**Counter-top stand for slicing a whole cured ham**

**Who and why**
- For home cooks and small bars that carve a whole ham by hand over several weeks.
- They want the face being cut kept level, and the ham turned over without taking it out.

**Business**
- 3,000 a year
- Works cost about €60, shop price about €180

**The ham**
- 7 to 9 kg; hoof up to 55 mm across; shank 30 to 50 mm thick
- The angle of the shank differs from ham to ham, and the stand must follow it.

**Use**
- Tilts through at least 45° in total, and holds within 3° of any angle chosen.
- The ham turns right over with its shank still held, and is held again with any of its four sides up, against 5 N·m from the knife.
- Hand force: at most 100 N to lock the tilt, 30 N to grip the shank.

**Loads**
- The knife presses with 50 N over either end.
- A hand leaning on either end with 150 N, ham or no ham, leaves no change of angle that a user would notice.
- With a 9 kg ham, a sideways push of 40 N at 300 mm above the counter doesn't tip the stand.

**Size**
- Footprint at most 520 x 240 mm; the ham and its holders may overhang.
- At most 7.5 kg empty

**Environment**
- Fat and salt get everywhere. No setting may slip because it is greasy.
- Wiped with a wet cloth. Whatever grips the shank comes off for washing without tools.
- Surfaces that touch the ham meet EU 1935/2004.

The designer's answer:

## What the ham and the hand ask for

A 9 kg ham weighs 88 N. I put two thirds on the hip and one third on the shank. With 50 N of knife over either end, the hip rest carries 59 + 50 = about 110 N and the shank holder 29 + 50 = about 80 N.

The leaning hand is worse. The shank is gripped 288 mm from the pivot, so 150 N there gives 43 N·m on the tilt lock. On the hip rest, 235 mm out, it gives 35 N·m. The upper rim of the sleeve's open end reaches 325 mm out, which makes 49 N·m. The lock and bracket are worked out for 43 N·m and checked at 49 N·m, the arm for hand and ham together.

## Where to pivot, and how to hold a greasy joint

One bent arm carries a hip cradle at its low end and a shank ring at its high end, about 490 mm apart. It rocks on a bracket near the middle of the base.

| Choice | Options | Verdict |
|---|---|---|
| Pivot | under the hip | 150 N x 509 mm = 76 N·m on the lock; loses |
| | **between the ends** | 43 N·m, and the ham partly balances itself |
| Tilt lock | plain clamped faces | 3.2 kN x 0.1 x 15 mm = 5 N·m a face when greasy; loses |
| | pin in a ring of holes | holes 8 mm apart at 4.8° need a 95 mm radius, more than the pivot's height above the base; loses |
| | **radial teeth** | hold by shape, greasy or dry |
| Turning the ham | unclamp and grip again | the brief rules it out |
| | ball bearing | fat and salt get in, and it costs more; loses |
| | **sleeve in a plain ring** | slow turning by hand needs no more |
| Base | solid stainless plate | 4.4 mm thick for the same weight, with twice the stainless; loses on cost |
| | **1.5 mm shell over a plastic board** | about 3.7 kg, stiff and quiet |

## Teeth that a hand can close

The boss under the arm and a nut welded into the far ear each have a ring of 75 teeth, 20 to 30 mm across. The step is 360/75 = 4.8°, so the arm is never more than 2.4° from the angle wanted. The crests are bevelled to 90° ridges, so tooth can't stand on tooth.

At a mean radius of 12.5 mm, 43 N·m is 3.4 kN. The flats on boss and nut take some teeth away, but about 48 still mesh at the worst tilt, at some 70 N each. The 60° teeth push apart with 3.4 kN x tan 30° = 2 kN. A greased M8 thread needs 0.17 x 8 mm x 2 kN = 2.7 N·m for that, or 50 N at 55 mm along the lever. 80 N there clamps with 3.2 kN. The 49 N·m ask for 2.3 kN, or 56 N.

The lever doesn't squeeze the ears together. It pushes a 13.9 mm bush through the near ear into the boss, and so the boss into the nut. The ears stand 35 mm apart, which leaves the boss 2.1 mm of side play; the teeth mesh 0.9 mm deep at most. One and three quarter turns of the lever free them.

The pivot stands 92 mm above the base. At 71 mm the low end would meet the base at 9.4° and a long hoof the counter at about 34° the other way, which leaves some 43°, too little. At 92 mm the low end stops at 14.5°, and the 21 mm more under the hoof's tip, some 370 mm out, add 3°: 14.5° + 37° is some 51°.

The arm by itself travels 58°, from its low end on the base to its bent-down shank end on the base. A tooth step lies within 0.8° of each stop.

## Arm and bracket under a leaning hand

At the edge of the boss the arm sees (150 + 29) N x 270 mm = 48 N·m. A 30 x 6 mm bar with rounded edges has a section modulus of 178 mm³, so the stress is about 270 MPa. S235 and 304 would be past their yield. S355 leaves a factor of 1.3, so the arm is S355, chromed. With the hand on the sleeve's rim it sees 54 N·m and about 300 MPa, a factor of 1.2.

The far ear takes the whole moment into the bracket's foot, half to each side. Between the reliefs the foot is 23 x 5 mm: 21.6 N·m / 96 mm³ = 225 MPa, about the proof stress of 304. In normal slicing it is 135 MPa. A 4 mm sheet would reach 350 MPa under the hand. With the hand on the sleeve's rim even 5 mm sees 24.4 N·m / 96 mm³ = 254 MPa, which is too much, see below.

The hand can also tip the empty stand. With the arm tilted by 30°, the sleeve's outer end would be 92 mm beyond the feet of a 470 mm base, which tips at 118 N. So the base is 516 mm long, which leaves 4 mm of the 520 for errors in folding, and the feet stand 23 mm further out. It takes 6.9 kg x 9.81 x 194 mm = 13.1 N·m to tip it, or 190 N at 69 mm, in the middle of the sleeve's open end. But the sleeve then slopes by 36°, which puts its upper rim 46.5 mm x sin 36° = 27 mm further out, some 97 mm beyond the feet. A hand there tips the stand at 135 N, and with the arm at 38°, where the rim is 100 mm beyond them, at 131 N, see below.

## A ring that follows the shank, a sleeve that turns in it

A ring fixed to the arm would lift the hip off its cradle whenever a shank left at another angle. So the ring pitches in a yoke, on two shoulder screws in acetal bushes. Wave washers under the screw heads brake it.

The sleeve's bore is 77 mm. Two spikes reach about 11 mm into it, and a cranked M8 screw faces them. With the screw backed out to the bore, a 66 mm circle still passes. The screw sits 24 mm outside the ring's middle, so that it sweeps past the end of the arm.

A hand screw in the ring has a dog that runs in a groove round the sleeve and drops into one of eight seats, 45° apart. The knife's 5 N·m is 120 N on the dog at 41.5 mm radius. One and three quarter turns free the sleeve to rotate while the dog still keeps it in. Four turns let it slide out for washing.

## Making 3,000 a year without big tools

At this volume and price I avoid drawn trays and castings. Sheet is laser-cut, and turned parts come from bar or tube.

| Piece | Material | Process, and what it asks |
|---|---|---|
| Base shell | 304, 1.5 mm | laser, press brake, welded corners; one small bend radius throughout |
| Core | HDPE, 20 mm | routed; recesses from one side |
| Bracket | 304, 5 mm | laser, both ears raised in a U die, holes drilled in line; reliefs beside the ears |
| Arm | S355 bar | two bends of 9 mm inner radius |
| Cradle | S355 strip, 3 mm | laser, six bends; lips long enough for the die |
| Yoke | S235 strip, 4 mm | laser, rolled; eyes in straight ends, reamed in line |
| Boss | S235 | turned, teeth milled on a raised ring so that the cutter runs out |
| Toothed nut, pivot bush | 304 | turned; teeth milled on the nut |
| Outer ring, sleeve | S235 tube | turned, drilled, tapped; play left for plating |
| Lock screw, shank screw, spikes, grip | 304 | turned |
| Crank elbow | 304 wire | one bend, welded into sockets |

Boss, cradle and yoke are welded to the arm before it is polished and chromed. Bought parts are the clamping lever, bracket bolts with nuts, washers and spacers, shoulder screws, acetal bushes, wave washers, and feet with their screws.

## Putting it together

1. Lower the shell over the core. Set the bracket, with its nut welded in, on top, and drop in four M8 bolts. Steel spacers in the core let them clamp metal to metal.
2. Screw on the feet.
3. Lower the arm between the ears, push in the pivot bush, and screw in the lever.
4. Press the acetal bushes into the yoke, lower the ring in, and fit the shoulder screws with their wave washers.
5. Press the spikes into the sleeve, slide it into the ring, and run in the lock screw.
6. Wind in the welded crank.

## Where it stands against the brief

| Target | Verdict |
|---|---|
| Tilt 45° | met for the arm, 58°; a long hoof meets the counter past about 37°, so the last tooth step is 33.6°, which leaves 48°, to be checked on a long ham |
| Within 3° | met, 2.4° |
| No slip when greasy | met for tilt and turn, which lock by shape; the ring's pitch and the shank screw are held by friction only: the pitch slips, see below, and the screw is to be tested |
| Hoof 55 mm, shank 30 to 50 mm | met: 66 mm passes; the points close from about 65 to 17 mm |
| Follows the shank | met for holding, as the ring pitches 34° toward the hoof and further the other way; missed for turning a steep shank: the crank clears the arm in a full turn only while the ring dips less than about 5° toward the hoof; for steeper shanks the screw must sit further out from the ring, and the arm end sooner by as much, so that the grip stays 288 mm from the pivot; how far has to be worked out |
| Four sides, 5 N·m | met at the sleeve, eight seats: the dog's 120 N puts some 45 MPa on the seat's wall, which yields at 235 MPa; the grip on the shank is to be tested |
| Tilt lock 100 N | met: 56 N just holds 49 N·m, and 80 N gives 1.4 times the clamping force needed |
| Shank grip 30 N | to be tested; 30 N at the crank's end, 48 mm out, gives about 900 N at the point |
| Knife 50 N | the arm holds, at some 135 MPa of its 355; the bracket is to be tested; the ring's brake falls short, see below |
| Hand 150 N | missed at the shank end, where the ring pitches with or without a ham, the bracket's foot yields and the empty stand can tip; otherwise to be tested, see below |
| Sideways 40 N | met: (9 + 6.9) kg x 9.81 x 98.5 mm = 15.4 N·m, or 51 N |
| Footprint | met, 516 x 210 mm |
| 7.5 kg | met as drawn: about 6.9 kg when the pieces are added up, which leaves 0.6 kg for the other changes |
| Washing without tools | met |
| Salt and wet cloth | not shown: plating is thin in tapped holes and wears where the sleeve turns; salt spray tests must settle its thickness |
| EU 1935/2004 | to be tested on the plated parts |
| €60 | not costed; the folded shell, plastic core and chromed steel arm serve it |

These weak spots stay open, and must change:

- **Bracket:** the notch beside the far ear may yield locally from about 100 to 140 N on the cradle. I expect a lasting set under 0.01° from that, still to be tested. A hand on the sleeve's rim bends the whole foot past its proof stress, so the sheet must be 6 mm: 24.4 N·m / 138 mm³ = 177 MPa. The pivot bush grows by 1 mm with it, and the notch has to be worked out again.
- **Ring brake:** about 0.8 N·m, so at the spikes, 24 mm out, it holds only some 33 N of the 80. Beyond that the ring pitches until the shank stops it. The pitch needs a lock that holds by shape, for at least 150 N x 57 mm + 29 N x 16 mm = 9.0 N·m, with the arm tilted by 43°, the hand on the upper rim of the sleeve's outer end and a ham in it. Each millimetre that the screw and the sleeve's end move out from the ring adds up to (150 + 29) N x 1 mm = 0.18 N·m.
- **Empty stand:** tilted by 38°, it tips at 131 N on the sleeve's upper rim, and the hand leans with 150 N. The bracket must stand some 20 mm nearer the hip end: that makes 6.9 kg x 9.81 x 202 mm = 13.7 N·m over 80 mm, or 171 N. The arm's travel over the base has to be checked again with it.
- **Light ham:** sideways stability falls as the ham is eaten, to about 22 N at 300 mm for the bare stand. The base must stand on suction feet, to be tested on a greasy counter.
- **Freed arm:** nothing holds it up, so the user steadies the ham while resetting. A damper must slow its fall, sized for a 9 kg ham.

To the buyer: the model that follows doesn't have these changes yet. The ring's lock, the bracket's shift and thicker sheet, the suction feet and the damper hold up its release, because without them the stand can slip, bend, tip or drop the ham. So does the shank screw further out, without which it misses the brief.

design.py (build123d, millimetres) builds the pieces and their assembly, and ends with product, the parts list, where each made piece names the folder of its shop programs. Its other words: bodies: what moves as one, the first standing still; joins: how the copies of a body hold; joints: a tree, each at 0 in the pose drawn; after: joints that move first; holds_by: the pair that keeps a setting, or hand, or load; stops: copies that meet at the end of a range; order: each copy with the way it comes from, and how far; show: about six seconds of the product at work; comes_out: pulls right out; carries: the load of its use; yearly: how many are made in a year; spec: the ratings, loads, sizes and flows of such a product; turn: leaves its place by turning.

FILE: design.py
"""Tilting ham stand with a turning shank ring."""
from math import cos, radians, sin, tan

from build123d import *


EDGE = 0.5  # chamfer on turned pieces

# Base: a folded shell over a board, on four feet
BASE_L, BASE_W, BASE_H = 516, 210, 33
BASE_T, BASE_R = 1.5, 1.5  # sheet and inner bend radius
SEAM = 0.2  # gap at the corners for the weld, whose ground bead is left off
CORE_T, CORE_GAP, CORE_CORNER = 20, 3.5, 10
RECESS_D, RECESS_H = 28, 6  # room for the nuts
FOOT_D, FOOT_H, FOOT_WEB, FOOT_X, FOOT_Y = 25, 15, 5, 241, 88  # right in the corners, against tipping
PILOT_D, PILOT_H = 3.8, 16  # for the 4.8 foot screws
CORE_Z = FOOT_H
BASE_Z = CORE_Z + CORE_T + BASE_T

# Bracket: a butterfly foot with two ears
BRACKET_X = 26
BRACKET_T, BRACKET_R = 5, 5
WING_L, WING_W, WAIST_W, WING_CORNER = 180, 83, 29, 5
NOTCH_L, NOTCH_W, NOTCH_R = 31, 26, 1.5
EAR_W, EAR_H, PIVOT_H = 33, 107, 92  # high enough for a long hoof to clear the counter
EAR_GAP = 35  # leaves the arm room to slide out of its teeth
RELIEF_D, RELIEF_PAST = 4, 1  # the notches beside the ears are wide enough to cut
BUSH_HOLE, NUT_HOLE = 14, 20  # the near ear guides the pivot bush, the far one takes the toothed nut
BOLT_X, BOLT_Y = 74, 20
BOLT_D, BOLT_PITCH, BOLT_L, BOLT_HEAD_D, BOLT_HEAD_H = 8, 1.25, 35, 20, 4.5  # DIN 603 M8
NECK, NECK_H = 8.4, 5  # the bolts' square necks
SQUARE, BASE_SQUARE = 9, 9.6  # their holes in bracket and shell
WASHER_D, WASHER_T, WASHER_BORE = 24, 2, 8.4
SPACER_D, SPACER_HOLE = 16, 16.4  # steel sleeves carry the bolts' pull through the core

# Arm: flat bar; runs are measured between the corners of its middle line
ARM_W, ARM_T, ARM_EDGE, ARM_R = 30, 6, 1, 12
LOW_RUN, RUN_BELOW, RUN_ABOVE, TAB = 142, 110, 210, 38
RISE, LOW_BEND, TAB_BEND = 24, 26.5, 30
BOSS_D, BOSS_L, BOSS_FLAT = 38, 31.3, 8.5
TILT_DOWN, TILT_UP = -14.51, 43.98  # the arm meets the base

# Tilt lock: the lever pushes a bush through the near ear, and so the boss's teeth into those of a nut on the far ear
TEETH, TEETH_D, TEETH_BORE, TOOTH_ANGLE = 75, 30, 20, 60  # Hirth teeth, which hold however greasy they are and mesh at both ends of the tilt
CREST_ANGLE, CREST_SHARE = 90, 0.8  # the crests are bevelled to ridges, which clear the roots and can't stand on each other
TOOTH_TIP, TOOTH_RECESS, BOSS_STEP, NUT_FLANGE = 0.6, 0.5, 1, 1.6  # turned faces, from the teeth's pitch plane
NUT_D, NUT_L, NUT_FLAT = 19.9, 11, 10.5  # the flat leaves no open teeth above the arm, and sets the nut in the welding jig
BUSH_D, BUSH_BORE, BUSH_L, BUSH_SEAT, BOSS_HOLE = 13.9, 8.2, 28, 20, 8.5  # the boss turns on the bush
LEVER_EASE, TILT_LIFT = 630, 1.6  # degrees of the lever and slide of the arm that free the teeth

# Cradle for the hip
CRADLE_W, CRADLE_T, CRADLE_R, CRADLE_CORNER = 26, 3, 3, 2
CRADLE_U, CRADLE_LEG, CRADLE_WING, CRADLE_LIP, FLARE = 27, 36.5, 29, 20, 45

# Head: yoke, outer ring and sleeve
YOKE_W, YOKE_T, YOKE_DROP, YOKE_TOP, YOKE_CORNER = 25, 4, 7, 12, 1
YOKE_HOLE, LINER_D, LINER_BORE, LINER_L, FLANGE_D, FLANGE_T = 10.03, 10.04, 8.05, 4, 15, 1  # a flanged plastic bush in each leg, whose eye is reamed oversize for the plating
YOKE_AT = 25  # along the tab
RING_D, RING_L, COLLAR_D, SLEEVE_L, MOUTH = 100, 30, 93, 48, 1
RING_BORE, JOURNAL_D, SLEEVE_BORE = 88, 87.7, 77
GROOVE_D, GROOVE_W = 83, 5  # the lock screw's dog alone keeps the sleeve, which pulls out for washing
SEATS, SEAT_D, SEAT_H, DRILL_POINT = 8, 4.7, 0.7, 118  # drilled in the groove's floor; the dog enters one to lock the ham
END_PLAY = 0.2  # between ring and collar
CLAMP_AT = 24  # from the trunnions to the shank screw and spikes
TRUNNION_HEAD_D, TRUNNION_HEAD_H = 14, 3.4
TRUNNION_D, TRUNNION_PITCH, TRUNNION_L = 6, 1, 5  # M6
SHOULDER_D, SHOULDER_L, SPOT_D, SPOT_H = 8, 6, 8.1, 0.3  # the shoulders seat in spot faces and set the wave washers' squeeze
RING_FLATS = 99.4  # across the two flats that the bushes' flanges bear on
WAVE_BORE, WAVE_D, WAVE_T = 8.4, 16, 0.5  # DIN 137 M8, under the heads: they close the legs on the ring and brake it
PITCH_UP, PITCH_DOWN = -159, 34.7  # the lock screw, and the sleeve's collar, meet the yoke
SPIKE_D, SPIKE_H, SPIKE_TIP = 10, 10, 0.6
SPIKE_GRIP, SPIKE_SHANK, SPIKE_SUNK, SPIKE_SPREAD = 0.02, 8.5, 0.3, 18  # knurled pins, pressed from outside into reamed holes

# Lock screw
LOCK_D, LOCK_PITCH, LOCK_L, LOCK_EDGE = 6, 1, 11.5, 0.75
DOG_D, DOG_L, DOG_TIP = 4.5, 4, 2.5  # its end is coned like the seats
KNOB_D, KNOB_H, KNOB_EDGE = 18, 8, 0.8
KNURLS, KNURL_H, KNURL_TWIST = 24, 0.3, 32  # diamond knurl on the head
LOCK_NECK_D, LOCK_NECK_L = 4.6, 1.5  # thread relief
LOCK_EASE = 630  # degrees that lift the dog out of its seat and leave it in the groove

SCREW_D, SCREW_PITCH, SCREW_L, SCREW_RUNOUT = 8, 1.25, 71, 2
SCREW_POINT, SCREW_TIP = 6, 0.8  # bites into the shank
STUB_D, STUB_L = 9, 13
ELBOW_D, ELBOW_R, ELBOW_OUT = 6, 10, 1
SOCKET_D, SOCKET_L = 6.1, 12
GRIP_D, GRIP_L, BALL_D, BALL_AT, WAIST_D, WAIST_AT = 9, 26, 9.5, 32, 6.5, 28

# Adjustable clamping lever, size 63; its M8 stud runs through bush and boss into the toothed nut
INSERT_D = 13.5
STUD_D, STUD_PITCH, STUD_L = 8, 1.25, 50
HUB_D, HUB_TOP_D, HUB_Z, HUB_H = 17.5, 16, 4, 24.5
LEVER_L, LEVER_ROOT, LEVER_TIP, LEVER_T, LEVER_RISE = 64, 13, 9, 8, 16
CAP_D, CAP_H, CAP_T = 10, 28.5, 7

SLEEVE_TURN, SCREW_GAP, CRANK_TURN, LEVER_TURN = 10, 8.5, -45, -55.5


def step(point, length, angle):
    return point[0] + length * cos(radians(angle)), point[1] + length * sin(radians(angle))


SKIRTS = [*((turn, BASE_L, BASE_W, BASE_L) for turn in (0, 180)),
          *((turn, BASE_W, BASE_L, BASE_W - 2 * (BASE_T + SEAM)) for turn in (90, 270))]
MITRE = [(angle, (BASE_R - SEAM) * sin(radians(angle))) for angle in (0, 30, 60, 90)]
BOLTS = [(x, y) for x in (-BOLT_X, BOLT_X) for y in (-BOLT_Y, BOLT_Y)]
BASE_BOLTS = [(BRACKET_X + x, y) for x, y in BOLTS]
FEET = [(x, y) for x in (-FOOT_X, FOOT_X) for y in (-FOOT_Y, FOOT_Y)]
EAR_Y = EAR_GAP / 2 + BRACKET_T
TEETH_Y = EAR_GAP / 2 - NUT_FLANGE
TOOTH_SLOPE = tan(radians(90 / TEETH)) / tan(radians(TOOTH_ANGLE / 2))
CREST_SLOPE = tan(radians(180 / TEETH)) / tan(radians(CREST_ANGLE / 2)) - CREST_SHARE * TOOTH_SLOPE
TOOTH_CUTS = [(TOOTH_ANGLE, TOOTH_SLOPE), (CREST_ANGLE, CREST_SLOPE)]
SIDE_PLAY = EAR_GAP - NUT_FLANGE - BOSS_L
SPACER_L = CORE_T - RECESS_H
ARM_Z = BOSS_FLAT + ARM_T / 2
ARM_PATH = [step((-RUN_BELOW, ARM_Z), LOW_RUN, 180 - LOW_BEND), (-RUN_BELOW, ARM_Z), (RUN_ABOVE, ARM_Z), step((RUN_ABOVE, ARM_Z), TAB, -TAB_BEND)]
YOKE_R = RING_FLATS / 2 + FLANGE_T
YOKE_H = YOKE_T + YOKE_R + YOKE_DROP
TRUNNION_R = RING_FLATS / 2 - SPOT_H + SHOULDER_L
SEAT_POINT, DOG_CONE, DOG_SUNK = (d / 2 / tan(radians(DRILL_POINT / 2)) for d in (SEAT_D, DOG_D - DOG_TIP, SEAT_D - DOG_TIP))
SEAT_ANGLES = [360 * i / SEATS - SLEEVE_TURN for i in range(SEATS)]
SPIKE_ANGLES = (180 - SPIKE_SPREAD, 180 + SPIKE_SPREAD)
UP = (Align.CENTER, Align.CENTER, Align.MIN)
DOWN = (Align.CENTER, Align.CENTER, Align.MAX)


def turned(*outline):
    """A solid about Z from (radius, z) corners."""
    with BuildPart() as piece:
        with BuildSketch(Plane.XZ):
            Polygon(*outline, align=None)
        revolve(axis=Axis.Z)
    return piece.part


def make_base():
    """Top face at z = 0. The bends are mitred, and the long skirts lap the ends of the short ones."""
    bend = BASE_R + BASE_T
    with BuildPart() as base:
        Box(BASE_L - 2 * bend, BASE_W - 2 * bend, BASE_T, align=DOWN)
        for turn, length, width, skirt in SKIRTS:
            edge = Rot(Z=turn) * Pos(0, width / 2 - bend, -bend)
            for angle, mitre in MITRE:
                with BuildSketch(Plane(edge * Rot(X=-angle) * Pos(0, 0, bend - BASE_T / 2) * Rot(X=90))):
                    Rectangle(length - 2 * (bend - mitre), BASE_T)
            loft()
            with Locations(edge * Pos(0, bend - BASE_T / 2)):
                Box(skirt, BASE_T, BASE_H - bend, align=DOWN)
        with Locations(*BASE_BOLTS):
            Box(BASE_SQUARE, BASE_SQUARE, 2 * BASE_T, mode=Mode.SUBTRACT)
    return base.part


def make_core():
    """Stiffens and weights the shell"""
    with BuildPart() as core:
        with BuildSketch():
            RectangleRounded(BASE_L - 2 * CORE_GAP, BASE_W - 2 * CORE_GAP, CORE_CORNER)
        extrude(amount=CORE_T)
        with Locations(*BASE_BOLTS):
            Cylinder(SPACER_HOLE / 2, CORE_T, align=UP, mode=Mode.SUBTRACT)
            Cylinder(RECESS_D / 2, RECESS_H, align=UP, mode=Mode.SUBTRACT)
        with Locations(*FEET):
            Cylinder(PILOT_D / 2, PILOT_H, align=UP, mode=Mode.SUBTRACT)
    return core.part


def bracket_foot():
    """The butterfly between the two bends, with its four square holes."""
    root = EAR_GAP / 2 - BRACKET_R
    with BuildSketch() as foot:
        Polygon((0, 0), (WING_L / 2 - NOTCH_L, 0), (WING_L / 2, NOTCH_W / 2), (WING_L / 2, WING_W / 2),
                (EAR_W / 2, WAIST_W / 2), (EAR_W / 2, root), (0, root), align=None)
        fillet(foot.vertices().group_by(Axis.X)[-1], WING_CORNER)
        with Locations((EAR_W / 2 + RELIEF_D / 2, root - RELIEF_PAST + 1.5 * RELIEF_D)):
            SlotCenterToCenter(2 * RELIEF_D, RELIEF_D, rotation=90, mode=Mode.SUBTRACT)
        mirror(about=Plane.XZ)
        mirror(about=Plane.YZ)
        fillet([v for v in foot.vertices() if abs(v.Y) < 0.1 and abs(v.X) > EAR_W], NOTCH_R)
        with Locations(*BOLTS):
            Rectangle(SQUARE, SQUARE, mode=Mode.SUBTRACT)
    return foot.sketch


def make_bracket():
    with BuildPart() as bracket:
        with BuildSketch(Plane.YZ):
            RectangleRounded(2 * EAR_Y, 2 * EAR_H, BRACKET_R + BRACKET_T, align=(Align.CENTER, Align.MIN))
            offset(amount=-BRACKET_T, mode=Mode.SUBTRACT)
        extrude(amount=EAR_W / 2, both=True)
        with BuildSketch(Plane.XZ):
            SlotOverall(2 * EAR_H, EAR_W, rotation=90)
        extrude(amount=EAR_Y, both=True, mode=Mode.INTERSECT)
        extrude(bracket_foot(), amount=BRACKET_T, dir=(0, 0, 1))
        with Locations(Pos(0, 0, PIVOT_H) * Rot(X=90)):
            Cylinder(BUSH_HOLE / 2, EAR_Y, align=UP, mode=Mode.SUBTRACT)
            Cylinder(NUT_HOLE / 2, EAR_Y, align=DOWN, mode=Mode.SUBTRACT)
    return bracket.part


def make_arm():
    """Origin on the pivot, X along the rising run. The polishing belt takes the burr off the cropped ends."""
    with BuildPart() as arm:
        with BuildLine(Plane.XZ) as path:
            FilletPolyline(*ARM_PATH, radius=ARM_R)
        with BuildSketch(Plane(path.line @ 0, x_dir=(0, 1, 0), z_dir=path.line % 0)):
            RectangleRounded(ARM_W, ARM_T, ARM_EDGE)
        sweep()
    return arm.part


def tooth_gap(angle, slope):
    """One V groove along X, whose root runs up to the middle of the pitch plane, z = 0."""
    root = Plane((0, 0, 0), x_dir=(0, 1, 0), z_dir=(1, 0, -slope))
    depth = TOOTH_TIP + BOSS_STEP
    half = depth * tan(radians(angle / 2))
    with BuildPart() as gap:
        with BuildSketch(root.offset(TEETH_BORE / 2 - 1)):
            Polygon((0, 0), (half, depth), (-half, depth), align=None)
        extrude(amount=(TEETH_D - TEETH_BORE) / 2 + 2)
    return gap.part


def tooth_ring(thickness):
    """A disc with a ring of radial teeth on top."""
    with BuildPart() as ring:
        with Locations((0, 0, TOOTH_TIP)):
            Cylinder(TEETH_D / 2, TOOTH_TIP + thickness, align=DOWN)
            Hole(TEETH_BORE / 2, TOOTH_TIP + TOOTH_RECESS)
        with PolarLocations(0, TEETH):
            for angle, slope in TOOTH_CUTS:
                add(tooth_gap(angle, slope), mode=Mode.SUBTRACT)
    return ring.part


def make_boss():
    """A drum with a flat for the arm, teeth on one end and the bush's seat in the other."""
    with BuildPart() as boss:
        with Locations((0, 0, -BOSS_L)):
            Cylinder(BOSS_D / 2, BOSS_L - BOSS_STEP, align=UP)
            Cylinder(BUSH_HOLE / 2, BUSH_SEAT, align=UP, mode=Mode.SUBTRACT)
        chamfer(boss.edges().filter_by(GeomType.CIRCLE).group_by(SortBy.RADIUS)[-1], EDGE)
        chamfer(boss.edges().group_by(Axis.Z)[0].sort_by(SortBy.RADIUS)[0], EDGE)
        add(tooth_ring(BOSS_STEP))
        Hole(BOSS_HOLE / 2)
        split(bisect_by=Plane.XZ.offset(BOSS_FLAT), keep=Keep.BOTTOM)
    return boss.part


def make_toothed_nut():
    """Stands through the far ear, and is welded to it from outside"""
    with BuildPart() as nut:
        with Locations((0, 0, -NUT_L)):
            Cylinder(NUT_D / 2, NUT_L - NUT_FLANGE, align=UP)
        chamfer(nut.edges().sort_by(Axis.Z)[0], EDGE)
        add(tooth_ring(NUT_FLANGE))
        Hole(STUD_D / 2)
        split(bisect_by=Plane.XZ.offset(-NUT_FLAT))
    return nut.part


def make_pivot_bush():
    with BuildPart() as bush:
        Cylinder(BUSH_D / 2, BUSH_L, align=UP)
        chamfer(bush.edges().filter_by(GeomType.CIRCLE), EDGE)
        Hole(BUSH_BORE / 2)
    return bush.part


def make_cradle():
    heel = (CRADLE_U / 2, CRADLE_T / 2)
    knee = step(heel, CRADLE_LEG, 90)
    brim = step(knee, CRADLE_WING, FLARE)
    side = [heel, knee, brim, step(brim, CRADLE_LIP, 0)]
    with BuildPart() as cradle:
        with BuildLine(Plane.YZ) as path:
            FilletPolyline(*[(-y, z) for y, z in side[::-1]], *side, radius=CRADLE_R + CRADLE_T / 2)
        with BuildSketch(Plane(path.line @ 0, x_dir=(1, 0, 0), z_dir=path.line % 0)):
            Rectangle(CRADLE_W, CRADLE_T)
        sweep()
        lips = cradle.edges().filter_by(Axis.Z).group_by(Axis.Y)
        fillet(lips[0] + lips[-1], CRADLE_CORNER)
    return cradle.part


def make_yoke():
    """Origin between the trunnion holes."""
    middle = YOKE_R + YOKE_T / 2
    with BuildPart() as yoke:
        with BuildLine(Plane.YZ):
            Line((-middle, YOKE_TOP), (-middle, -YOKE_DROP))
            CenterArc((0, -YOKE_DROP), middle, 180, 180)
            Line((middle, -YOKE_DROP), (middle, YOKE_TOP))
        with BuildSketch(Plane((0, -middle, YOKE_TOP))):
            Rectangle(YOKE_W, YOKE_T)
        sweep()
        fillet(yoke.edges().filter_by(Axis.Y).group_by(Axis.Z)[-1], YOKE_CORNER)
        with Locations(Rot(X=90)):
            Hole(YOKE_HOLE / 2)
    return yoke.part


def make_outer_ring():
    """Axis Z toward the hoof, trunnions along X, lock screw on Y."""
    with BuildPart() as ring:
        Cylinder(RING_D / 2, RING_L)
        Hole(RING_BORE / 2)
        chamfer(ring.edges().filter_by(GeomType.CIRCLE), EDGE)
        Box(RING_FLATS, 2 * RING_D, 2 * RING_L, mode=Mode.INTERSECT)
        with Locations(Rot(Y=90)):
            Hole(TRUNNION_D / 2)
        with Locations(*[Rot(Y=a) * Pos(0, 0, RING_FLATS / 2) for a in (-90, 90)]):
            Hole(SPOT_D / 2, SPOT_H)
        with Locations(Rot(X=-90)):
            Cylinder(LOCK_D / 2, RING_D, align=UP, mode=Mode.SUBTRACT)
    return ring.part


def make_sleeve():
    """Origin in the middle of the groove, shank screw on Y."""
    front, shoulder, back = -RING_L / 2, RING_L / 2 + END_PLAY, SLEEVE_L - RING_L / 2
    with BuildPart() as sleeve:
        with BuildSketch(Plane.XZ):
            Polygon((SLEEVE_BORE / 2, front), (JOURNAL_D / 2, front), (JOURNAL_D / 2, shoulder), (COLLAR_D / 2, shoulder),
                    (COLLAR_D / 2, back), (SLEEVE_BORE / 2, back), align=None)
            with Locations((JOURNAL_D / 2, 0)):
                Rectangle(JOURNAL_D - GROOVE_D, GROOVE_W, mode=Mode.SUBTRACT)
        revolve(axis=Axis.Z)
        rims = sleeve.edges().filter_by(GeomType.CIRCLE).group_by(Axis.Z)
        for rim in (rims[0], rims[-1]):
            mouth, outside = rim.sort_by(SortBy.RADIUS)
            chamfer(mouth, MOUTH)
            chamfer(outside, EDGE)
        for angle, d in ((0, SCREW_D), *((a, SPIKE_D) for a in SPIKE_ANGLES)):
            with Locations(Pos(0, 0, CLAMP_AT) * Rot(Z=angle) * Rot(X=-90)):
                Cylinder(d / 2, COLLAR_D, align=UP, mode=Mode.SUBTRACT)
        with Locations(*[Rot(Z=a) * Rot(X=-90) * Pos(0, 0, GROOVE_D / 2 - SEAT_H) for a in SEAT_ANGLES]):
            add(turned((0, -SEAT_POINT), (SEAT_D / 2, 0), (SEAT_D / 2, 2 * SEAT_H), (0, 2 * SEAT_H)), mode=Mode.SUBTRACT)
    return sleeve.part


def make_spike():
    """Origin on the end that the press bears on."""
    r = (SPIKE_D + SPIKE_GRIP) / 2
    return turned((0, 0), (r, 0), (r, SPIKE_SHANK), (SPIKE_TIP / 2, SPIKE_SHANK + SPIKE_H), (0, SPIKE_SHANK + SPIKE_H))


def knurl_groove(hand):
    root, reach = KNOB_D / 2 - KNURL_H, KNURL_H + 0.1
    vee = Face(Wire.make_polygon([(root, 0), (root + reach, -reach), (root + reach, reach)]))
    return Solid.extrude_linear_with_rotation(vee, (0, 0, 0), (0, 0, KNOB_H), hand * KNURL_TWIST)

def make_lock_screw():
    """Tip at z = 0."""
    with BuildPart() as screw:
        with Locations((0, 0, DOG_L)):
            Cylinder(LOCK_D / 2, LOCK_L - LOCK_NECK_L - DOG_L, align=UP)
            chamfer(screw.edges().sort_by(Axis.Z)[0], LOCK_EDGE)
            Cylinder(LOCK_NECK_D / 2, LOCK_L - DOG_L, align=UP)
        add(turned((0, 0), (DOG_TIP / 2, 0), (DOG_D / 2, DOG_CONE), (DOG_D / 2, DOG_L), (0, DOG_L)))
        with Locations((0, 0, LOCK_L)):
            Cylinder(KNOB_D / 2, KNOB_H, align=UP)
        chamfer(screw.edges().filter_by(GeomType.CIRCLE).group_by(SortBy.RADIUS)[-1], KNOB_EDGE)
        with Locations((0, 0, LOCK_L)), PolarLocations(0, KNURLS, start_angle=90 / KNURLS):
            for hand in (-1, 1):
                add(knurl_groove(hand), mode=Mode.SUBTRACT)
    return screw.part


def make_shank_screw():
    """Point at z = 0."""
    stub = SCREW_L - STUB_L
    with BuildPart() as screw:
        add(turned((0, 0), (SCREW_TIP / 2, 0), (SCREW_D / 2, SCREW_POINT), (SCREW_D / 2, stub), (STUB_D / 2, stub + EDGE),
                   (STUB_D / 2, SCREW_L - EDGE), (STUB_D / 2 - EDGE, SCREW_L), (0, SCREW_L)))
        with Locations((0, 0, SCREW_L)):
            Hole(SOCKET_D / 2, SOCKET_L)
    return screw.part


def make_crank_elbow():
    """Origin at the mouth of the shank screw."""
    with BuildPart() as elbow:
        with BuildLine(Plane.XZ):
            FilletPolyline((0, -SOCKET_L), (0, ELBOW_R), (ELBOW_R + ELBOW_OUT + SOCKET_L, ELBOW_R), radius=ELBOW_R)
        with BuildSketch(Plane.XY.offset(-SOCKET_L)):
            Circle(ELBOW_D / 2)
        sweep()
        chamfer(elbow.faces().filter_by(GeomType.PLANE).edges(), EDGE)
    return elbow.part


def make_crank_grip():
    with BuildPart() as grip:
        add(turned((0, 0), (GRIP_D / 2 - EDGE, 0), (GRIP_D / 2, EDGE), (GRIP_D / 2, GRIP_L), (WAIST_D / 2, WAIST_AT),
                   (WAIST_D / 2, BALL_AT), (0, BALL_AT)))
        with Locations((0, 0, BALL_AT)):
            Sphere(BALL_D / 2)
        Cylinder(SOCKET_D / 2, SOCKET_L, align=UP, mode=Mode.SUBTRACT)
    return grip.part

# Bought parts


def make_bracket_bolt():
    rim = (BOLT_HEAD_D / 2, 0.8)
    with BuildPart() as bolt:
        with BuildSketch(Plane.XZ):
            with BuildLine():
                Polyline((0, BOLT_HEAD_H), (0, -BOLT_L), (BOLT_D / 2, -BOLT_L), (BOLT_D / 2, 0), (BOLT_HEAD_D / 2, 0), rim)
                TangentArc((0, BOLT_HEAD_H), rim, tangent=(1, 0))
            make_face()
        revolve(axis=Axis.Z)
        Box(NECK, NECK, NECK_H, align=DOWN)
    return bolt.part


def make_washer(bore, d, thickness):
    return turned((bore / 2, 0), (d / 2, 0), (d / 2, thickness), (bore / 2, thickness))


def make_yoke_bush():
    bore, seat, flange = LINER_BORE / 2, LINER_D / 2, FLANGE_D / 2
    return turned((bore, 0), (flange, 0), (flange, FLANGE_T), (seat, FLANGE_T), (seat, LINER_L), (bore, LINER_L))


def make_nut():
    with BuildPart() as nut:
        with BuildSketch():
            RegularPolygon(6.5, 6, major_radius=False)
        extrude(amount=6.8)
        with Locations((0, 0, 6.8)):
            Cone(6.1, 5.2, 2.4, align=UP)
        Hole(BOLT_D / 2)
    return nut.part


def make_foot():
    return turned((2.5, 0), (FOOT_D / 2, 0), (FOOT_D / 2 - 2, -FOOT_H), (6, -FOOT_H), (6, -FOOT_WEB), (2.5, -FOOT_WEB))


def make_foot_screw():
    with BuildPart() as screw:
        add(turned((0, -19), (1.5, -19), (2.4, -16), (2.4, 0), (4.55, 0), (4.55, 2.3), (3, 4), (0, 4)))
        with Locations((0, 0, 4)):
            Box(4.8, 1, 2.2, align=DOWN, mode=Mode.SUBTRACT)
            Box(1, 4.8, 2.2, align=DOWN, mode=Mode.SUBTRACT)
    return screw.part


def make_trunnion_screw():
    r, tip = TRUNNION_D / 2, -SHOULDER_L - TRUNNION_L
    crown, rim = (2.5, TRUNNION_HEAD_H), (TRUNNION_HEAD_D / 2, 0.6)
    with BuildPart() as screw:
        with BuildSketch(Plane.XZ):
            with BuildLine():
                Polyline(crown, (0, TRUNNION_HEAD_H), (0, tip), (r - EDGE, tip), (r, tip + EDGE), (r, -SHOULDER_L),
                         (SHOULDER_D / 2, -SHOULDER_L), (SHOULDER_D / 2, 0), (rim[0], 0), rim)
                RadiusArc(crown, rim, 9)
            make_face()
        revolve(axis=Axis.Z)
        with BuildSketch(Plane.XY.offset(TRUNNION_HEAD_H)):
            RegularPolygon(2, 6, major_radius=False)
        extrude(amount=-2.2, mode=Mode.SUBTRACT)
    return screw.part


def make_lever():
    """Handle, stud and the screw that keeps the handle on it; origin on the face that clamps."""
    tip, top = LEVER_L - LEVER_TIP / 2, Plane(Pos(0, 0, HUB_H) * Rot(Y=-LEVER_RISE))
    with BuildPart() as lever:
        with BuildSketch(top):
            Polygon((0, -LEVER_ROOT / 2), (tip, -LEVER_TIP / 2), (tip, LEVER_TIP / 2), (0, LEVER_ROOT / 2), align=None)
            with Locations((tip, 0)):
                Circle(LEVER_TIP / 2)
        extrude(amount=-LEVER_T)
        fillet(ShapeList(lever.faces().sort_by(SortBy.AREA)[-2:]).edges(), 1.5)
        add(turned((0, -STUD_L), (STUD_D / 2, -STUD_L), (STUD_D / 2, 0), (INSERT_D / 2, 0), (INSERT_D / 2, HUB_Z),
                   (HUB_D / 2, HUB_Z), (HUB_TOP_D / 2, CAP_H), (0, CAP_H)))
        split(bisect_by=top, keep=Keep.BOTTOM)
        with Locations((0, 0, CAP_H)):
            Hole(CAP_D / 2 + 0.5, CAP_T)
            Cylinder(CAP_D / 2, CAP_T, align=DOWN)
        fillet(lever.edges().filter_by(GeomType.CIRCLE).filter_by_position(Axis.Z, CAP_H, CAP_H), 1)
        with BuildSketch(Plane.XY.offset(CAP_H)):  # ISO 10664 socket, size 20
            Circle(1.95)
            with PolarLocations(2.15, 6):
                Circle(0.75, mode=Mode.SUBTRACT)
        extrude(amount=-2, mode=Mode.SUBTRACT)
    return lever.part


# Frames of the moving groups
PIVOT = Pos(BRACKET_X, 0, BASE_Z + PIVOT_H)
ARM = PIVOT * Rot(Y=-RISE)
CRADLE = ARM * Pos(ARM_PATH[0][0], 0, ARM_PATH[0][1]) * Rot(Y=LOW_BEND) * Pos(CRADLE_W / 2, 0, ARM_T / 2)
BOSS = ARM * Pos(0, TEETH_Y, 0) * Rot(X=-90)
BUSH = BOSS * Pos(0, 0, BUSH_SEAT - BOSS_L) * Rot(X=180)
YOKE = ARM * Pos(RUN_ABOVE, 0, ARM_Z) * Rot(Y=TAB_BEND) * Pos(YOKE_AT, 0, ARM_T / 2 + YOKE_H)
RING = YOKE * Plane.YZ.location
SLEEVE = RING * Rot(Z=SLEEVE_TURN)
LOCK = RING * Rot(X=-90) * Pos(0, 0, GROOVE_D / 2 - SEAT_H - DOG_SUNK)
SCREW = SLEEVE * Pos(0, 0, CLAMP_AT) * Rot(X=-90) * Pos(0, 0, SCREW_GAP) * Rot(Z=CRANK_TURN - 90)
LEVER = PIVOT * Rot(X=90) * Pos(0, 0, BOSS_L - BUSH_SEAT + BUSH_L - TEETH_Y) * Rot(Z=LEVER_TURN)

if __name__ == "__main__":
    foot, foot_screw, washer, nut = make_foot(), make_foot_screw(), make_washer(WASHER_BORE, WASHER_D, WASHER_T), make_nut()
    bolt, trunnion, yoke_bush, spike = make_bracket_bolt(), make_trunnion_screw(), make_yoke_bush(), make_spike()
    spacer, wave_washer = make_washer(WASHER_BORE, SPACER_D, SPACER_L), make_washer(WAVE_BORE, WAVE_D, WAVE_T)
    assembly = Compound(children=[
        Pos(0, 0, BASE_Z) * make_base(),  # Base-1
        Pos(0, 0, CORE_Z) * make_core(),  # Core-1
        *[Pos(x, y, CORE_Z) * foot for x, y in FEET],  # Foot
        *[Pos(x, y, CORE_Z - FOOT_WEB) * Rot(X=180) * foot_screw for x, y in FEET],  # Foot screw
        Pos(BRACKET_X, 0, BASE_Z) * make_bracket(),  # Bracket-1
        *[Pos(x, y, BASE_Z + BRACKET_T) * bolt for x, y in BASE_BOLTS],  # Bracket bolt
        *[Pos(x, y, CORE_Z + RECESS_H) * spacer for x, y in BASE_BOLTS],  # Spacer
        *[Pos(x, y, CORE_Z + RECESS_H - WASHER_T) * washer for x, y in BASE_BOLTS],  # Washer
        *[Pos(x, y, CORE_Z + RECESS_H - WASHER_T) * Rot(X=180) * nut for x, y in BASE_BOLTS],  # Nut
        ARM * make_arm(),  # Arm-1
        BOSS * make_boss(),  # Boss-1
        CRADLE * make_cradle(),  # Cradle-1
        YOKE * make_yoke(),  # Yoke-1
        *[RING * Rot(Y=a) * Pos(0, 0, RING_FLATS / 2) * yoke_bush for a in (-90, 90)],  # Yoke bush
        BUSH * make_pivot_bush(),  # Pivot bush-1
        BOSS * Rot(X=180) * Rot(Z=180 / TEETH) * make_toothed_nut(),  # Toothed nut-1
        LEVER * make_lever(),  # Clamping lever-1
        RING * make_outer_ring(),  # Outer ring-1
        *[RING * Rot(Y=a) * Pos(0, 0, TRUNNION_R) * trunnion for a in (-90, 90)],  # Trunnion screw
        *[RING * Rot(Y=a) * Pos(0, 0, TRUNNION_R - WAVE_T) * wave_washer for a in (-90, 90)],  # Wave washer
        SLEEVE * make_sleeve(),  # Sleeve-1
        *[SLEEVE * Pos(0, 0, CLAMP_AT) * Rot(Z=a) * Pos(0, COLLAR_D / 2 - SPIKE_SUNK, 0) * Rot(X=90) * spike for a in SPIKE_ANGLES],  # Spike
        LOCK * make_lock_screw(),  # Lock screw-1
        SCREW * make_shank_screw(),  # Shank screw-1
        SCREW * Pos(0, 0, SCREW_L) * make_crank_elbow(),  # Crank elbow-1
        SCREW * Pos(ELBOW_R + ELBOW_OUT, 0, SCREW_L + ELBOW_R) * Rot(Y=90) * make_crank_grip(),  # Crank grip-1
    ])


def at(frame, *point):
    return list((frame * Pos(*point)).position)


def way(frame, *direction):
    return list((frame * Pos(*direction)).position - frame.position)


def made(folder, material, finish, **more):
    return {"folder": folder, "material": material, "finish": finish, **more}


def thread(male, d, pitch, start, end):
    return {"male": male, "d": d, "pitch": pitch, "from": start, "to": end}


def copies(name, count):
    return [f"{name}-{i + 1}" for i in range(count)]


STAINLESS, STEEL, STRONG_STEEL = "stainless steel 304", "mild steel S235", "structural steel S355"
product = {
    "name": "Tilting ham stand",
    "yearly": 3000,
    "pieces": {
        "Base": made("base", STAINLESS, "stainless steel"),
        "Core": made("core", "HDPE", "white plastic"),
        "Bracket": made("bracket", STAINLESS, "stainless steel"),
        "Arm": made("arm", STRONG_STEEL, "chrome"),
        "Boss": made("boss", STEEL, "chrome"),
        "Toothed nut": made("toothed_nut", STAINLESS, "stainless steel", threads=[
            thread(False, STUD_D, STUD_PITCH, [0, 0, -TOOTH_RECESS], [0, 0, -NUT_L])]),
        "Pivot bush": made("pivot_bush", STAINLESS, "stainless steel"),
        "Cradle": made("cradle", STRONG_STEEL, "chrome"),  # the cold-forming grade S355MC
        "Yoke": made("yoke", STEEL, "chrome"),
        "Outer ring": made("outer_ring", STEEL, "chrome", threads=[
            thread(False, LOCK_D, LOCK_PITCH, [0, RING_D / 2, 0], [0, RING_BORE / 2, 0]),
            *(thread(False, TRUNNION_D, TRUNNION_PITCH, [s * (RING_FLATS / 2 - SPOT_H), 0, 0], [s * RING_BORE / 2, 0, 0]) for s in (1, -1))]),
        "Sleeve": made("sleeve", STEEL, "chrome", threads=[
            thread(False, SCREW_D, SCREW_PITCH, [0, COLLAR_D / 2, CLAMP_AT], [0, SLEEVE_BORE / 2, CLAMP_AT])]),
        "Spike": made("spike", STAINLESS, "stainless steel"),
        "Lock screw": made("lock_screw", STAINLESS, "stainless steel", threads=[
            thread(True, LOCK_D, LOCK_PITCH, [0, 0, DOG_L], [0, 0, LOCK_L - LOCK_NECK_L])]),
        "Shank screw": made("shank_screw", STAINLESS, "stainless steel", threads=[
            thread(True, SCREW_D, SCREW_PITCH, [0, 0, SCREW_POINT], [0, 0, SCREW_L - STUB_L - SCREW_RUNOUT])]),
        "Crank elbow": made("crank_elbow", STAINLESS, "stainless steel"),
        "Crank grip": made("crank_grip", STAINLESS, "stainless steel"),
        "Foot": {"bought": "screw-on rubber foot 25 x 15 with steel washer", "material": "rubber", "finish": "black rubber"},
        "Foot screw": {"bought": "TAPPING 4.8x19", "finish": "stainless steel"},
        "Bracket bolt": {"bought": "cup-head square-neck bolt DIN 603 M8x35 A2", "material": STAINLESS, "finish": "stainless steel",
                         "threads": [thread(True, BOLT_D, BOLT_PITCH, [0, 0, -13], [0, 0, -BOLT_L])]},
        "Washer": {"bought": "large washer ISO 7093 M8 A2", "material": STAINLESS, "finish": "stainless steel"},
        "Nut": {"bought": "ISO7040 M8", "finish": "stainless steel"},
        "Spacer": {"bought": "spacer sleeve for M8, 16 x 8.4 x 14 A2", "material": STAINLESS, "finish": "stainless steel"},
        # The handle is die-cast zinc, and pulls out on the steel stud to be re-set; drawn as one piece
        "Clamping lever": {"bought": "adjustable clamping lever 63, steel stud M8x50, chromed handle", "material": "steel", "finish": "chrome",
                           "threads": [thread(True, STUD_D, STUD_PITCH, [0, 0, 0], [0, 0, -STUD_L])]},
        "Yoke bush": {"bought": "flanged plain bearing 8 x 10 x 4, flange 15 x 1, food-grade acetal", "material": "acetal (POM)", "finish": "grey plastic"},
        "Wave washer": {"bought": "DIN137 M8", "finish": "stainless steel"},
        "Trunnion screw": {"bought": "hex-socket button-head shoulder screw M6x5, shoulder 8 x 6, A2", "material": STAINLESS, "finish": "stainless steel",
                           "threads": [thread(True, TRUNNION_D, TRUNNION_PITCH, [0, 0, -SHOULDER_L], [0, 0, -SHOULDER_L - TRUNNION_L])]},
    },
    "bodies": {
        "stand": ["Base-1"],
        "arm": ["Arm-1", "Boss-1", "Cradle-1", "Yoke-1", *copies("Yoke bush", 2), "Pivot bush-1"],
        "lever": ["Clamping lever-1"],
        "ring": ["Outer ring-1", *copies("Trunnion screw", 2), *copies("Wave washer", 2)],
        "lock screw": ["Lock screw-1"],
        "sleeve": ["Sleeve-1", *copies("Spike", 2)],
        "crank": ["Shank screw-1", "Crank elbow-1", "Crank grip-1"],
    },
    "joins": [  # the four corner seams of the base are TIG welds within one piece, and stand in its process
        ["Boss-1", "Arm-1", "weld"],  # two TIG beads across the arm's underside, outside the ring of teeth
        ["Cradle-1", "Arm-1", "weld"], ["Yoke-1", "Arm-1", "weld"],  # TIG beads on both sides, laid before plating and not drawn
        ["Toothed nut-1", "Bracket-1", "weld"],  # TIG, all round
        *[[bush, "Yoke-1", "press"] for bush in copies("Yoke bush", 2)],
        *[[screw, "Outer ring-1", "glue"] for screw in copies("Trunnion screw", 2)],  # tightened on their shoulders, with thread lock
        ["Crank elbow-1", "Shank screw-1", "weld"], ["Crank grip-1", "Crank elbow-1", "weld"],  # TIG round the mouth of each socket
        *[[spike, "Sleeve-1", "press"] for spike in copies("Spike", 2)],  # on a straight knurl, which is drawn smooth
    ],
    "joints": [
        {"name": "lever", "type": "screw", "on": "stand", "moves": "lever", "at": at(LEVER, 0, 0, 0), "axis": [0, -1, 0],
         "pitch": STUD_PITCH, "range": [0, 7 * 360], "comes_out": True},  # thread and shoulder are greased
        {"name": "tilt", "type": "turn-slide", "on": "stand", "moves": "arm", "at": at(PIVOT, 0, 0, 0), "axis": [0, 1, 0],
         "range": {"turn": [TILT_DOWN, TILT_UP], "slide": [-SIDE_PLAY, 0]}, "after": {"lever": LEVER_EASE, "tilt.slide": -TILT_LIFT},
         "holds_by": ["Toothed nut-1", "Boss-1"]},
        {"name": "pitch", "type": "hinge", "on": "arm", "moves": "ring", "at": at(RING, 0, 0, 0), "axis": [0, 1, 0],
         "range": [PITCH_UP, PITCH_DOWN], "holds_by": ["Wave washer-1", "Yoke-1"]},
        {"name": "lock", "type": "screw", "on": "ring", "moves": "lock screw", "at": at(LOCK, 0, 0, 0), "axis": way(LOCK, 0, 0, 1),
         "pitch": LOCK_PITCH, "range": [0, 10 * 360], "comes_out": True},
        {"name": "turn", "type": "hinge", "on": "ring", "moves": "sleeve", "at": at(RING, 0, 0, 0), "axis": way(RING, 0, 0, 1),
         "after": {"lock": LOCK_EASE}, "holds_by": ["Lock screw-1", "Sleeve-1"]},
        {"name": "clamp", "type": "screw", "on": "sleeve", "moves": "crank", "at": at(SCREW, 0, 0, 0), "axis": way(SCREW, 0, 0, 1),
         "pitch": SCREW_PITCH, "range": [-14 * 360, 31 * 360], "comes_out": True},  # inward it stops where its thread runs out, which is drawn plain
    ],
    "stops": [
        {"joint": "tilt.turn", "at": TILT_DOWN, "between": ["Arm-1", "Base-1"]},
        {"joint": "tilt.turn", "at": TILT_UP, "between": ["Arm-1", "Base-1"]},
        {"joint": "tilt.slide", "at": -SIDE_PLAY, "between": ["Boss-1", "Bracket-1"]},
        {"joint": "tilt.slide", "at": 0, "between": ["Boss-1", "Toothed nut-1"]},
        {"joint": "pitch", "at": PITCH_UP, "between": ["Lock screw-1", "Yoke-1"]},
        {"joint": "pitch", "at": PITCH_DOWN, "between": ["Sleeve-1", "Yoke-1"]},
    ],
    # A 9 kg ham, two thirds on the cradle, with 50 N of the knife over either end; the ham stands here as its loads only
    "carries": [{"on": ["Cradle-1"], "newtons": 110}, {"on": ["Sleeve-1"], "newtons": 80}],
    "spec": {"grams": 6900, "loads": [{"joint": "lever", "newtons": 150}, {"on": "Cradle-1", "newtons": 150, "way": [0, 0, -1]},
                                      {"on": "Sleeve-1", "newtons": 150, "way": [0, 0, -1]}]},
    "order": [
        {"put": ["Core-1"]},
        {"put": ["Base-1"], "from": [0, 0, 1], "travel": 40},
        {"group": "bracket", "steps": [{"put": ["Bracket-1"]}, {"put": ["Toothed nut-1"], "path": [[0, -15, 0], [0, 0, 35]]}]},
        {"put": ["@bracket"], "from": [0, 0, 1], "travel": 10},
        {"put": copies("Bracket bolt", 4), "from": [0, 0, 1], "travel": 40},
        {"put": copies("Spacer", 4), "from": [0, 0, -1], "travel": 35},
        {"put": copies("Washer", 4), "from": [0, 0, -1], "travel": 25},
        {"put": copies("Nut", 4), "from": [0, 0, -1], "travel": 25},
        {"put": copies("Foot", 4), "from": [0, 0, -1], "travel": 20},
        {"put": copies("Foot screw", 4), "from": [0, 0, -1], "travel": 35},
        {"group": "arm", "steps": [
            {"put": ["Arm-1"]},
            {"put": ["Boss-1"], "from": way(ARM, 0, 0, -1), "travel": 20},
            {"put": ["Cradle-1"], "from": [0, 0, 1], "travel": 20},
            {"put": ["Yoke-1"], "from": [0, 0, 1], "travel": 20}]},
        {"put": ["@arm"], "path": [[0, -TILT_LIFT, 0], [0, 0, 50]]},
        {"put": ["Pivot bush-1"], "from": [0, -1, 0], "travel": 35},
        {"put": ["Clamping lever-1"], "from": [0, -1, 0], "travel": 55},
        {"put": ["Yoke bush-1"], "from": [0, 1, 0], "travel": 10},
        {"put": ["Yoke bush-2"], "from": [0, -1, 0], "travel": 10},
        {"put": ["Outer ring-1"], "from": way(YOKE, 0, 0, 1), "travel": 70},
        *[stage for i, side in ((1, -1), (2, 1)) for stage in (
            {"group": f"trunnion {i}", "steps": [{"put": [f"Trunnion screw-{i}"]}, {"put": [f"Wave washer-{i}"], "from": [0, -side, 0], "travel": 15}]},
            {"put": [f"@trunnion {i}"], "from": [0, side, 0], "travel": 15})],
        {"group": "sleeve", "steps": [
            {"put": ["Sleeve-1"]},
            *[{"put": [spike], "from": way(SLEEVE * Rot(Z=a), 0, 1, 0), "travel": 25} for spike, a in zip(copies("Spike", 2), SPIKE_ANGLES)]]},
        {"put": ["@sleeve"], "from": way(RING, 0, 0, 1), "travel": 35},
        {"put": ["Lock screw-1"], "from": way(LOCK, 0, 0, 1), "travel": 15},
        {"group": "crank", "steps": [
            {"put": ["Crank elbow-1"]},
            {"put": ["Shank screw-1"], "from": way(SCREW, 0, 0, -1), "travel": 15},
            {"put": ["Crank grip-1"], "from": way(SCREW, 1, 0, 0), "travel": 15}]},
        {"put": ["@crank"], "from": way(SCREW, 0, 0, 1), "travel": 45},
    ],
    "show": [
        {"move": {"clamp": -720}, "seconds": 0.7},
        {"move": {"lever": LEVER_EASE}, "seconds": 0.5},
        {"move": {"tilt.slide": -TILT_LIFT}, "seconds": 0.1},
        {"move": {"tilt.turn": 6 * 360 / TEETH}, "seconds": 0.9},
        {"move": {"tilt.slide": 0}, "seconds": 0.1},
        {"move": {"lever": 0, "lock": LOCK_EASE}, "seconds": 0.5},
        {"move": {"turn": 360}, "seconds": 1.6},
        {"move": {"lever": LEVER_EASE, "lock": 0}, "seconds": 0.5},
        {"move": {"tilt.slide": -TILT_LIFT}, "seconds": 0.1},
        {"move": {"tilt.turn": 0}, "seconds": 0.8},
        {"move": {"tilt.slide": 0}, "seconds": 0.1},
        {"move": {"lever": 0, "clamp": 0}, "seconds": 0.6},
    ],
}
